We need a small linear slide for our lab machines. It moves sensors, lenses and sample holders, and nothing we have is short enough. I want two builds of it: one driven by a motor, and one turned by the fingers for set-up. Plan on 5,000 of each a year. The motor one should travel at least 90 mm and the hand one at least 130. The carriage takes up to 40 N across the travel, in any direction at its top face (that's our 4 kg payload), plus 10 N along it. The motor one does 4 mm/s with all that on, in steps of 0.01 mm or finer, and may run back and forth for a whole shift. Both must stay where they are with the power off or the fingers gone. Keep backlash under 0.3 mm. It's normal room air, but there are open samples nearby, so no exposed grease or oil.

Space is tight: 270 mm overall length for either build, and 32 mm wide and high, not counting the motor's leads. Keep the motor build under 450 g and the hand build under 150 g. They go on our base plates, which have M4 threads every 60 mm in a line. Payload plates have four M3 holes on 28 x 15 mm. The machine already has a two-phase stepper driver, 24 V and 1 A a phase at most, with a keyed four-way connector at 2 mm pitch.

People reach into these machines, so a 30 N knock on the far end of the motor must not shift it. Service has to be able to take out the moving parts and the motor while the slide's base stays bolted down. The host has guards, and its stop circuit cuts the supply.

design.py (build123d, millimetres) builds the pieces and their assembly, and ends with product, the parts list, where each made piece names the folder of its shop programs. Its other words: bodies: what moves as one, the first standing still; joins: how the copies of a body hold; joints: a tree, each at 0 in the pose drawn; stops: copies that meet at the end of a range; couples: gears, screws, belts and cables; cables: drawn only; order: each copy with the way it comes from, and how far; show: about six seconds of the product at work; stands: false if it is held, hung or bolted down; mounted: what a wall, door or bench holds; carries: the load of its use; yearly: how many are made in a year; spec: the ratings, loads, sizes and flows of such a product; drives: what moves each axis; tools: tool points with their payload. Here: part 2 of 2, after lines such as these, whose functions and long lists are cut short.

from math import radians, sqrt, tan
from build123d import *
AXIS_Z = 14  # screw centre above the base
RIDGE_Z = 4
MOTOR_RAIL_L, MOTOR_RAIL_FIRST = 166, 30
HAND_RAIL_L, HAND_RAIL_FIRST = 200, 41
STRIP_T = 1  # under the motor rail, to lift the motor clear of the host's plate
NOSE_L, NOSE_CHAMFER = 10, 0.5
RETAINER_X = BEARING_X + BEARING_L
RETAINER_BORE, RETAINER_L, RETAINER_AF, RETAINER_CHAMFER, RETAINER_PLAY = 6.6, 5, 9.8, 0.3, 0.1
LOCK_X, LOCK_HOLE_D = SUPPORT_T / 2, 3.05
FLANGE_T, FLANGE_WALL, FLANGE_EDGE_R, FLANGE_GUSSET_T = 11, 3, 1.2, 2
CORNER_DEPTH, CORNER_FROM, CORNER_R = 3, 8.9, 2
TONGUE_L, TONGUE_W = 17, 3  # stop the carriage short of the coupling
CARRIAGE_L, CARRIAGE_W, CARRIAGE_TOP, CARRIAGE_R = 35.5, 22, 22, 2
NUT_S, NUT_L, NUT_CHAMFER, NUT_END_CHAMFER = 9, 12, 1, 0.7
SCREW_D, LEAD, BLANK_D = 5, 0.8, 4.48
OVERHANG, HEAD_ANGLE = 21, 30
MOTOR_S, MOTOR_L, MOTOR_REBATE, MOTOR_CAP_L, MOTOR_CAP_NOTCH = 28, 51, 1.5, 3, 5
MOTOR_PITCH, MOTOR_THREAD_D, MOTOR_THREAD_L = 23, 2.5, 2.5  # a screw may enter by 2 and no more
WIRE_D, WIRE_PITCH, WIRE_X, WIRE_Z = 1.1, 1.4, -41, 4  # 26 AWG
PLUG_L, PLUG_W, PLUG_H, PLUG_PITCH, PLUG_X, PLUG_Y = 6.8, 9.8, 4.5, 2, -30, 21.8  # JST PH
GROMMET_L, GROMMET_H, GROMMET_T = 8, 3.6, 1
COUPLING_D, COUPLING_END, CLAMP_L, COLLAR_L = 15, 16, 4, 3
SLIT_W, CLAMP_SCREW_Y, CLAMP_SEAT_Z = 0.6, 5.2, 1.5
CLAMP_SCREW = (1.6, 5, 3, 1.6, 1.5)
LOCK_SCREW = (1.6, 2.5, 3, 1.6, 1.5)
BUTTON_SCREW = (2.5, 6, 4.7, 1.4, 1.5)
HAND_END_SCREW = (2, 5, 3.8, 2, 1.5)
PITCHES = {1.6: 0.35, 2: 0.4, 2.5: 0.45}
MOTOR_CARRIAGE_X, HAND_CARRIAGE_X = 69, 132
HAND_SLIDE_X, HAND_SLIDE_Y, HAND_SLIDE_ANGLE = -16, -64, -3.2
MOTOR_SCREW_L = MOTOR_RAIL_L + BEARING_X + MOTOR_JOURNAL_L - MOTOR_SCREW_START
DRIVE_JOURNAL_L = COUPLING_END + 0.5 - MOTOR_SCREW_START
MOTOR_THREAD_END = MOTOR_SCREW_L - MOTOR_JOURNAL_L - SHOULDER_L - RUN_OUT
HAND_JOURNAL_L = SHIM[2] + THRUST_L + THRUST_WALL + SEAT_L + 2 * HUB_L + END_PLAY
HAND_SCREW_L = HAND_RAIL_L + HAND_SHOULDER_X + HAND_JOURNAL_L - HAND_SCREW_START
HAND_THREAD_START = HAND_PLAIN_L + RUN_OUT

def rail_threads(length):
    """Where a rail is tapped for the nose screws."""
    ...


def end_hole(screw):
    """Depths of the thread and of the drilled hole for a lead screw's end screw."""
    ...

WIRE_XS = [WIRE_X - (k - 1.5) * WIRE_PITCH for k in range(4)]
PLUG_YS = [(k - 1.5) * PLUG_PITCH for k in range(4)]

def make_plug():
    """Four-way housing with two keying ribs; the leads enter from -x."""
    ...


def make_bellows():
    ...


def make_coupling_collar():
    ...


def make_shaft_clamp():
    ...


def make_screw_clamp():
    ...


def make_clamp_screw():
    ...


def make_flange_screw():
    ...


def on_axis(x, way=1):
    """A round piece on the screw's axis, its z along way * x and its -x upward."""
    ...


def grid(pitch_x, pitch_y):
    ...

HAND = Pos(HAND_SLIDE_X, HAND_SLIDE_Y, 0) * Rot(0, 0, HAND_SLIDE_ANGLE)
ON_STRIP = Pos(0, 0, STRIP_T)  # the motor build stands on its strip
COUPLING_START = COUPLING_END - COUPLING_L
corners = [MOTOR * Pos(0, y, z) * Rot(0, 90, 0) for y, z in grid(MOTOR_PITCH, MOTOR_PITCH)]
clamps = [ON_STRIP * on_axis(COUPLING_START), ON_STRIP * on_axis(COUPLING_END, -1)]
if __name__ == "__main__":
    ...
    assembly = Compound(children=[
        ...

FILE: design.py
        *[place * Pos(0, 0, FLANGE_T - CORNER_DEPTH) * make_flange_screw() for place in corners],  # Flange screw
        ON_STRIP * Pos(PLUG_X, PLUG_Y, 0) * make_plug(),  # Plug-1
        clamps[0] * make_shaft_clamp(),  # Shaft clamp-1
        clamps[1] * make_screw_clamp(),  # Screw clamp-1
        *[place * Pos(0, 0, CLAMP_L) * make_coupling_collar() for place in clamps],  # Coupling collar
        ON_STRIP * on_axis(COUPLING_START + CLAMP_L + COLLAR_L) * make_bellows(),  # Bellows-1
        *[place * Pos(-CLAMP_SEAT_Z, -CLAMP_SCREW_Y, CLAMP_L / 2) * Rot(0, -90, 0) * make_clamp_screw() for place in clamps],  # Clamp screw
    ])


def copies(name, first, last=None):
    return [f"{name}-{k}" for k in range(first, (last or first) + 1)]


def hand_point(x, y, z):
    return [round(v, 4) for v in (HAND * Pos(x, y, z)).position]


def hand_way(x):
    return [round(v, 6) for v in (Rot(0, 0, HAND_SLIDE_ANGLE) * Pos(x, 0, 0)).position]


def thread(male, d, pitch, start, end):
    return {"male": male, "d": d, "pitch": pitch, "from": start, "to": end}


def screw_threads(length, start, end, screw):
    return [thread(True, SCREW_D, LEAD, [0, 0, start], [0, 0, end]), thread(False, screw[0], PITCHES[screw[0]], [0, 0, length], [0, 0, length - end_hole(screw)[0]])]


def nose_threads(length):
    return [thread(False, BUTTON_SCREW[0], PITCHES[BUTTON_SCREW[0]], [x, y, RIDGE_Z], [x, y, 0]) for x, y in rail_threads(length)]


def carriage_steps(n, screw, out):
    """One carriage is closed round its nut, which is first wound onto the screw from the end toward out."""
    return [
        {"group": f"screw {n}", "steps": [
            {"put": [screw]},
            {"put": [f"Lead nut-{n}"], "from": out, "travel": 100}]},
        {"group": f"carriage {n}", "steps": [
            {"put": [f"Carriage base-{n}"]},
            {"put": copies("Carriage insert", 4 * n - 3, 4 * n), "from": UP, "travel": 10},
            {"put": [f"@screw {n}"], "from": UP, "travel": 15},
            {"put": [f"Carriage top-{n}"], "from": UP, "travel": 15},
            {"put": copies("Join screw", 4 * n - 3, 4 * n), "from": UP, "travel": 15}]}]


def support_steps(support, n, bearing, out):
    """The two sleeves and the bearing or bush are pressed into a support."""
    return [{"put": [support]}, {"put": copies("Nose sleeve", 2 * n - 1, 2 * n), "from": UP, "travel": 20}, {"put": bearing, "from": out, "travel": 15}]


UP, DOWN, OUT, BACK = [0, 0, 1], [0, 0, -1], [1, 0, 0], [-1, 0, 0]
STEPPER = "NEMA 11 stepper motor 28 x 51, two-phase, 1 A, 4.7 ohm, 0.12 N m, D shaft 5"
COUPLING = "bellows coupling 15 x 23, clamp hubs, bores 5 and 4, 0.4 N m"
BEARING = "ball bearing 694ZZ 4 x 11 x 4, C 960 N, C0 350 N"
MOTOR_UNIT = ["Motor body-1", "Motor winding-1", "Motor cap-1", "Lead grommet-1", "Motor rotor-1", *copies("Motor bearing", 1, 2), *copies("Tie screw", 1, 4)]
COUPLING_UNIT = ["Shaft clamp-1", "Screw clamp-1", "Bellows-1", *copies("Coupling collar", 1, 2), *copies("Clamp screw", 1, 2)]
CLAMP_THREAD = [thread(False, CLAMP_SCREW[0], PITCHES[CLAMP_SCREW[0]], [SLIT_W / 2, -CLAMP_SCREW_Y, CLAMP_L / 2], [sqrt(COUPLING_D**2 / 4 - CLAMP_SCREW_Y**2), -CLAMP_SCREW_Y, CLAMP_L / 2])]
LOCK_THREADS = [thread(False, LOCK_SCREW[0], PITCHES[LOCK_SCREW[0]], [way * RETAINER_AF / 2, 0, LOCK_X - RETAINER_X], [way * RETAINER_BORE / 2, 0, LOCK_X - RETAINER_X]) for way in (-1, 1)]
MOTOR_RANGE = [TONGUE_L + CARRIAGE_L / 2 - MOTOR_CARRIAGE_X, MOTOR_RAIL_L - NOSE_L - CARRIAGE_L / 2 - MOTOR_CARRIAGE_X]
HAND_RANGE = [NOSE_L + CARRIAGE_L / 2 - HAND_CARRIAGE_X, HAND_RAIL_L - NOSE_L - CARRIAGE_L / 2 - HAND_CARRIAGE_X]
AXIAL_LOAD, CROSS_LOAD, STALL_LOAD = 10, 40, 180  # newtons

product = {
    "name": "Miniature lead screw slide, motor build and hand build",
    "yearly": 5000,
    "pieces": {
        "Motor rail": {"folder": "motor_rail", "material": "aluminium 6063-T6", "finish": "aluminium", "threads": nose_threads(MOTOR_RAIL_L)},
        "Hand rail": {"folder": "hand_rail", "material": "aluminium 6063-T6", "finish": "aluminium", "threads": nose_threads(HAND_RAIL_L)},
        "Rail strip": {"folder": "rail_strip", "material": "aluminium 5754", "finish": "aluminium"},
        # Of metal, as it carries the hot motor and leads its heat into the rail
        "Motor flange": {"folder": "motor_flange", "material": "aluminium A380", "finish": "black paint"},
        "Bearing support": {"folder": "bearing_support", "material": "PA6-GF30", "finish": "black plastic"},
        "End support": {"folder": "end_support", "material": "PA6-GF30", "finish": "black plastic"},
        "Carriage top": {"folder": "carriage_top", "material": "PA6-GF30", "finish": "black plastic"},
        # The sliding pieces are of a bearing grade filled with solid lubricant
        "Carriage base": {"folder": "carriage_base", "material": "acetal (POM)", "finish": "black plastic"},
        "Lead nut": {"folder": "lead_nut", "material": "acetal (POM)", "finish": "#d9cf9a plastic", "threads": [thread(False, SCREW_D, LEAD, [0, 0, -NUT_L / 2], [0, 0, NUT_L / 2])]},
        "Far bush": {"folder": "far_bush", "material": "acetal (POM)", "finish": "dark grey plastic"},
        "Drive bush": {"folder": "drive_bush", "material": "acetal (POM)", "finish": "dark grey plastic"},
        "Thrust washer": {"folder": "thrust_washer", "material": "acetal (POM)", "finish": "dark grey plastic"},
        "Motor lead screw": {"folder": "motor_lead_screw", "material": "stainless steel 304", "finish": "stainless steel",
                             "threads": screw_threads(MOTOR_SCREW_L, DRIVE_JOURNAL_L, MOTOR_THREAD_END, BUTTON_SCREW)},
        "Hand lead screw": {"folder": "hand_lead_screw", "material": "stainless steel 304", "finish": "stainless steel",
                            "threads": screw_threads(HAND_SCREW_L, HAND_THREAD_START, HAND_SCREW_L - HAND_JOURNAL_L, HAND_END_SCREW)},
        "Head": {"folder": "head", "material": "stainless steel 303", "finish": "stainless steel"},
        "Bearing retainer": {"folder": "bearing_retainer", "material": "stainless steel 303", "finish": "stainless steel", "threads": LOCK_THREADS},
        "Nose sleeve": {"bought": "compression limiter for M2.5, knurled brass, 2.8 x 4 x 2.5", "material": "brass", "finish": "brass", "grams": 0.13},
        "Nose screw": {"bought": "ISO7380 M2.5x6", "finish": "blackened steel"},
        "Flange nose screw": {"bought": "ISO7380 M2.5x5", "finish": "blackened steel"},
        "Carriage insert": {"bought": "INSERT M1.6x3"},
        "Join screw": {"bought": "ISO4762 M1.6x8", "finish": "stainless steel"},
        "Flange screw": {"bought": "ISO4762 M2.5x10", "finish": "stainless steel"},
        "Lock screw": {"bought": "ISO4762 M1.6x2.5", "finish": "blackened steel"},
        "Head screw": {"bought": "ISO4026 M2.5x2.5", "finish": "stainless steel"},
        "Motor end screw": {"bought": "ISO7380 M2.5x6", "finish": "blackened steel"},
        "Motor end washer": {"bought": "ISO7089 M2.5", "finish": "stainless steel"},
        "Hand end screw": {"bought": "ISO4762 M2x5", "finish": "blackened steel"},
        "Hand end washer": {"bought": "ISO7089 M2", "finish": "stainless steel"},
        "Shoulder shim": {"bought": "shim ring 3 x 6 x 0.5, steel, from a set in steps of 0.02", "material": "steel", "finish": "steel", "grams": 0.08},
        "Bearing outer ring": {"bought": BEARING, "material": "bearing steel 100Cr6", "finish": "steel", "grams": 1.2},
        "Bearing inner ring": {"bought": BEARING, "material": "bearing steel 100Cr6", "finish": "steel", "grams": 0.5},
        "Motor body": {"bought": STEPPER, "material": "laminated steel", "finish": "black paint", "grams": 173,
                       "threads": [thread(False, MOTOR_THREAD_D, PITCHES[MOTOR_THREAD_D], [0, y, z], [-MOTOR_THREAD_L, y, z]) for y, z in grid(MOTOR_PITCH, MOTOR_PITCH)]},
        "Motor winding": {"bought": STEPPER, "material": "copper", "finish": "copper", "grams": 44},
        "Motor cap": {"bought": STEPPER, "material": "die-cast aluminium", "finish": "black paint", "grams": 5.5},
        "Lead grommet": {"bought": STEPPER, "material": "rubber", "finish": "black rubber", "grams": 0.03},
        "Motor rotor": {"bought": STEPPER, "material": "steel", "finish": "ground steel", "grams": 48},
        "Motor bearing": {"bought": STEPPER, "material": "bearing steel 100Cr6", "finish": "steel", "grams": 2.4},
        "Tie screw": {"bought": STEPPER, "material": "steel", "finish": "blackened steel", "grams": 1.1},
        "Plug": {"bought": "JST PH plug PHR-4, keyed, 4 ways, 2 A", "material": "PA6", "finish": "white plastic", "grams": 0.3},
        "Shaft clamp": {"bought": COUPLING, "material": "aluminium", "finish": "aluminium", "grams": 1.7, "threads": CLAMP_THREAD},
        "Screw clamp": {"bought": COUPLING, "material": "aluminium", "finish": "aluminium", "grams": 1.8, "threads": CLAMP_THREAD},
        "Coupling collar": {"bought": COUPLING, "material": "aluminium", "finish": "black paint", "grams": 1},
        "Bellows": {"bought": COUPLING, "material": "stainless steel 304", "finish": "stainless steel", "grams": 1.5},
        "Clamp screw": {"bought": "ISO4762 M1.6x5", "finish": "stainless steel"},  # comes fitted in the coupling
    },
    "bodies": {
        "frame": ["Motor rail-1", "Hand rail-1", "Rail strip-1"],
        "motor carriage": ["Carriage base-1", "Carriage top-1", "Lead nut-1", *copies("Carriage insert", 1, 4), *copies("Join screw", 1, 4)],
        "motor spindle": ["Motor lead screw-1", "Motor rotor-1", *COUPLING_UNIT, "Bearing inner ring-1", "Motor end washer-1", "Motor end screw-1"],
        "hand carriage": ["Carriage base-2", "Carriage top-2", "Lead nut-2", *copies("Carriage insert", 5, 8), *copies("Join screw", 5, 8)],
        "hand spindle": ["Hand lead screw-1", "Head-1", "Head screw-1", "Shoulder shim-1", "Hand end washer-1", "Hand end screw-1"],
    },
    "joins": [
        ["Shaft clamp-1", "Motor rotor-1", "clamp"],
        ["Screw clamp-1", "Motor lead screw-1", "clamp"],
        # The inserts are knurled, and melted into their holes with a hot tip
        *[[f"Carriage insert-{k + 1}", f"Carriage base-{k // 4 + 1}", "press"] for k in range(8)],
        *[[f"Nose sleeve-{k + 1}", ["Bearing support-1", "End support-1", "End support-2"][k // 2], "press"] for k in range(6)],
        ["Bearing outer ring-1", "Bearing support-1", "press"],
        # The bushes are knurled, and go in to a shoulder
        ["Drive bush-1", "End support-1", "press"],
        ["Far bush-1", "End support-2", "press"],
        # Medium threadlocker, which a key can undo; the other screws get it too
        ["Head screw-1", "Head-1", "glue"],
    ],
    "joints": [
        {"name": "motor travel", "type": "slide", "on": "frame", "moves": "motor carriage", "at": [MOTOR_CARRIAGE_X, 0, AXIS_Z + STRIP_T], "axis": OUT, "range": MOTOR_RANGE},
        {"name": "motor turn", "type": "hinge", "on": "frame", "moves": "motor spindle", "at": [0, 0, AXIS_Z + STRIP_T], "axis": OUT},
        {"name": "hand travel", "type": "slide", "on": "frame", "moves": "hand carriage", "at": hand_point(HAND_CARRIAGE_X, 0, AXIS_Z), "axis": hand_way(1), "range": HAND_RANGE},
        {"name": "hand turn", "type": "hinge", "on": "frame", "moves": "hand spindle", "at": hand_point(0, 0, AXIS_Z), "axis": hand_way(1)},
    ],
    "stops": [
        {"joint": "motor travel", "at": MOTOR_RANGE[0], "between": ["Carriage base-1", "Motor flange-1"]},
        {"joint": "motor travel", "at": MOTOR_RANGE[1], "between": ["Carriage base-1", "Bearing support-1"]},
        {"joint": "hand travel", "at": HAND_RANGE[0], "between": ["Carriage base-2", "End support-1"]},
        {"joint": "hand travel", "at": HAND_RANGE[1], "between": ["Carriage base-2", "End support-2"]},
    ],
    "couples": [
        # The motor turns the screw and the nut follows; the carriage's travel stands first because it is what the controller commands
        {"follows": "motor turn", "drive": "motor travel", "ratio": -360 / LEAD, "between": ["Motor lead screw-1", "Lead nut-1"]},
        {"follows": "hand travel", "drive": "hand turn", "ratio": -LEAD / 360, "between": ["Lead nut-2", "Hand lead screw-1"]},
    ],
    # The thread takes 0.65 N mm a newton, so the holding torque is 180 N either way, about half of the bearing's C0; a turning motor slips at 130 N.
    "drives": [{"joint": "motor travel", "by": ["Motor body-1", "Motor rotor-1"], "rated": AXIAL_LOAD, "peak": STALL_LOAD, "speed": 4, "brake": False}],
    "tools": [
        {"on": "Carriage top-1", "at": [MOTOR_CARRIAGE_X, 0, CARRIAGE_TOP + STRIP_T], "payload_kg": 4},
        {"on": "Carriage top-2", "at": hand_point(HAND_CARRIAGE_X, 0, CARRIAGE_TOP), "payload_kg": 4},
    ],
    # Supply: 24 V DC, fused at 2 A in the host machine, to its bipolar chopper driver, set to 1 A a phase at most and half of that at rest.
    # The host's stop circuit cuts that supply, and its guard keeps fingers from the open screw, the stops and the hot motor.
    # Motor winding A: black and green leads, plug ways 1 and 2. Winding B: red and blue leads, ways 3 and 4. 26 AWG leads and 2 A contacts.
    # There is no brake, encoder, switch or board: the thread locks itself, and the axis is homed against a stop at 0.3 A, which is about 40 N.
    # The leads are 320 long, and the host ties them to its base beside the motor; they are drawn short
    "cables": [
        {"d": WIRE_D, "finish": f"{colour} plastic", "through": [
            ["frame", [x - FLANGE_T, MOTOR_S / 2 - 1.5, WIRE_Z + STRIP_T], [0, 1, 0]],
            ["frame", [x - FLANGE_T, MOTOR_S / 2 + GROMMET_T, WIRE_Z + STRIP_T], [0, 1, 0]],
            ["frame", [x - FLANGE_T + PLUG_Y + y - MOTOR_S / 2 - GROMMET_T, PLUG_Y + y, WIRE_Z + STRIP_T], OUT],
            ["frame", [PLUG_X + 1, PLUG_Y + y, PLUG_PITCH + STRIP_T], OUT]]}
        for x, y, colour in zip(WIRE_XS, PLUG_YS, ("black", "green", "red", "blue"))
    ],
    "order": [
        # Tightening, in N m: M1.6 0.1, M2 0.2, M2.5 0.4
        *carriage_steps(1, "Motor lead screw-1", BACK),
        {"group": "bearing support", "steps": support_steps("Bearing support-1", 1, ["Bearing outer ring-1", "Bearing inner ring-1"], OUT)},
        {"group": "motor cartridge", "steps": [
            {"put": ["@carriage 1"]},
            {"put": ["@bearing support"], "from": OUT, "travel": 25},
            {"put": ["Motor end washer-1"], "from": OUT, "travel": 12},
            {"put": ["Motor end screw-1"], "from": OUT, "travel": 18},
            {"put": ["Bearing retainer-1"], "from": OUT, "travel": 12},
            {"put": ["Lock screw-1"], "from": UP, "travel": 8},
            {"put": ["Lock screw-2"], "from": DOWN, "travel": 15}]},
        {"group": "coupling", "steps": [
            {"put": COUPLING_UNIT[:5]},
            {"put": copies("Clamp screw", 1, 2), "from": UP, "travel": 12}]},
        {"group": "drive", "steps": [
            {"put": MOTOR_UNIT},
            {"put": ["Motor flange-1"], "from": OUT, "travel": 35},
            {"put": copies("Flange screw", 1, 4), "from": OUT, "travel": 35}]},
        # From here on every screw is driven from above, so that the slide comes apart again while its rail stays on the host
        {"put": ["Motor rail-1"]},
        {"put": ["@drive"], "from": BACK, "travel": 25},
        {"put": copies("Flange nose screw", 1, 2), "from": UP, "travel": 30},
        {"put": ["@coupling"], "from": OUT, "travel": 180},
        {"put": ["@motor cartridge"], "from": OUT, "travel": 170},
        {"put": copies("Nose screw", 1, 2), "from": UP, "travel": 25},
        # Each clamp is tightened once it is on its shaft: the hidden one through a key hole, the bright one last.
        # The plug comes crimped to the motor's leads
        {"put": ["Plug-1"], "from": UP, "travel": 35},
        # The strip goes under the rail as the slide is bolted down
        {"put": ["Rail strip-1"], "from": DOWN, "travel": 15},
        *carriage_steps(2, "Hand lead screw-1", hand_way(1)),
        {"group": "drive support", "steps": support_steps("End support-1", 2, ["Drive bush-1"], hand_way(-1))},
        {"group": "far support", "steps": support_steps("End support-2", 3, ["Far bush-1"], hand_way(1))},
        {"group": "hand cartridge", "steps": [
            {"put": ["@carriage 2"]},
            {"put": ["Shoulder shim-1"], "from": hand_way(1), "travel": 12},
            {"put": ["Thrust washer-1"], "from": hand_way(1), "travel": 12},
            {"put": ["@far support"], "from": hand_way(1), "travel": 25},
            {"put": ["Hand end washer-1"], "from": hand_way(1), "travel": 8},
            {"put": ["Hand end screw-1"], "from": hand_way(1), "travel": 12}]},
        {"put": ["Hand rail-1"], "from": UP, "travel": 35},
        {"put": ["@hand cartridge"], "from": hand_way(1), "travel": 240},
        {"put": ["@drive support"], "from": hand_way(-1), "travel": 50},
        {"put": copies("Nose screw", 3, 6), "from": UP, "travel": 25},
        {"put": ["Head-1"], "from": hand_way(-1), "travel": 12},
        {"put": ["Head screw-1"], "from": [round(v, 6) for v in (Rot(0, 0, HAND_SLIDE_ANGLE) * Rot(-HEAD_ANGLE, 0, 0) * Pos(0, 0, 1)).position], "travel": 8},
    ],
    "show": [
        {"move": {"motor travel": 66, "hand turn": 100 * 360 / LEAD}, "seconds": 2},
        {"move": {"motor travel": -32, "hand turn": -38 * 360 / LEAD}, "seconds": 2.6},
        {"move": {"motor travel": 0, "hand turn": 0}, "seconds": 1.4},
    ],
    "carries": [{"on": ["Carriage top-1"], "newtons": CROSS_LOAD}, {"on": ["Carriage top-2"], "newtons": CROSS_LOAD}],
    "stands": False,
    "mounted": ["Motor rail-1", "Hand rail-1", "Rail strip-1"],  # each rail by three M4 screws of the host's, which hold the strip too
    "spec": {
        "grams": 535,
        "volts": 24,
        "watts": 9.4,  # both phases at 1 A
        "work": [{"drive": "hand turn", "by": "finger", "out": "hand travel", "travel": LEAD, "newtons": AXIAL_LOAD},  # in one turn
                 {"drive": "motor turn", "by": "motor", "out": "motor travel", "travel": MOTOR_RANGE[1] - MOTOR_RANGE[0], "newtons": AXIAL_LOAD, "rated": 60}],
        "loads": [{"joint": "motor travel", "newtons": AXIAL_LOAD}, {"joint": "hand travel", "newtons": AXIAL_LOAD}],
        "mates": [["Motor flange-1", "NEMA 11"]],
    },
}
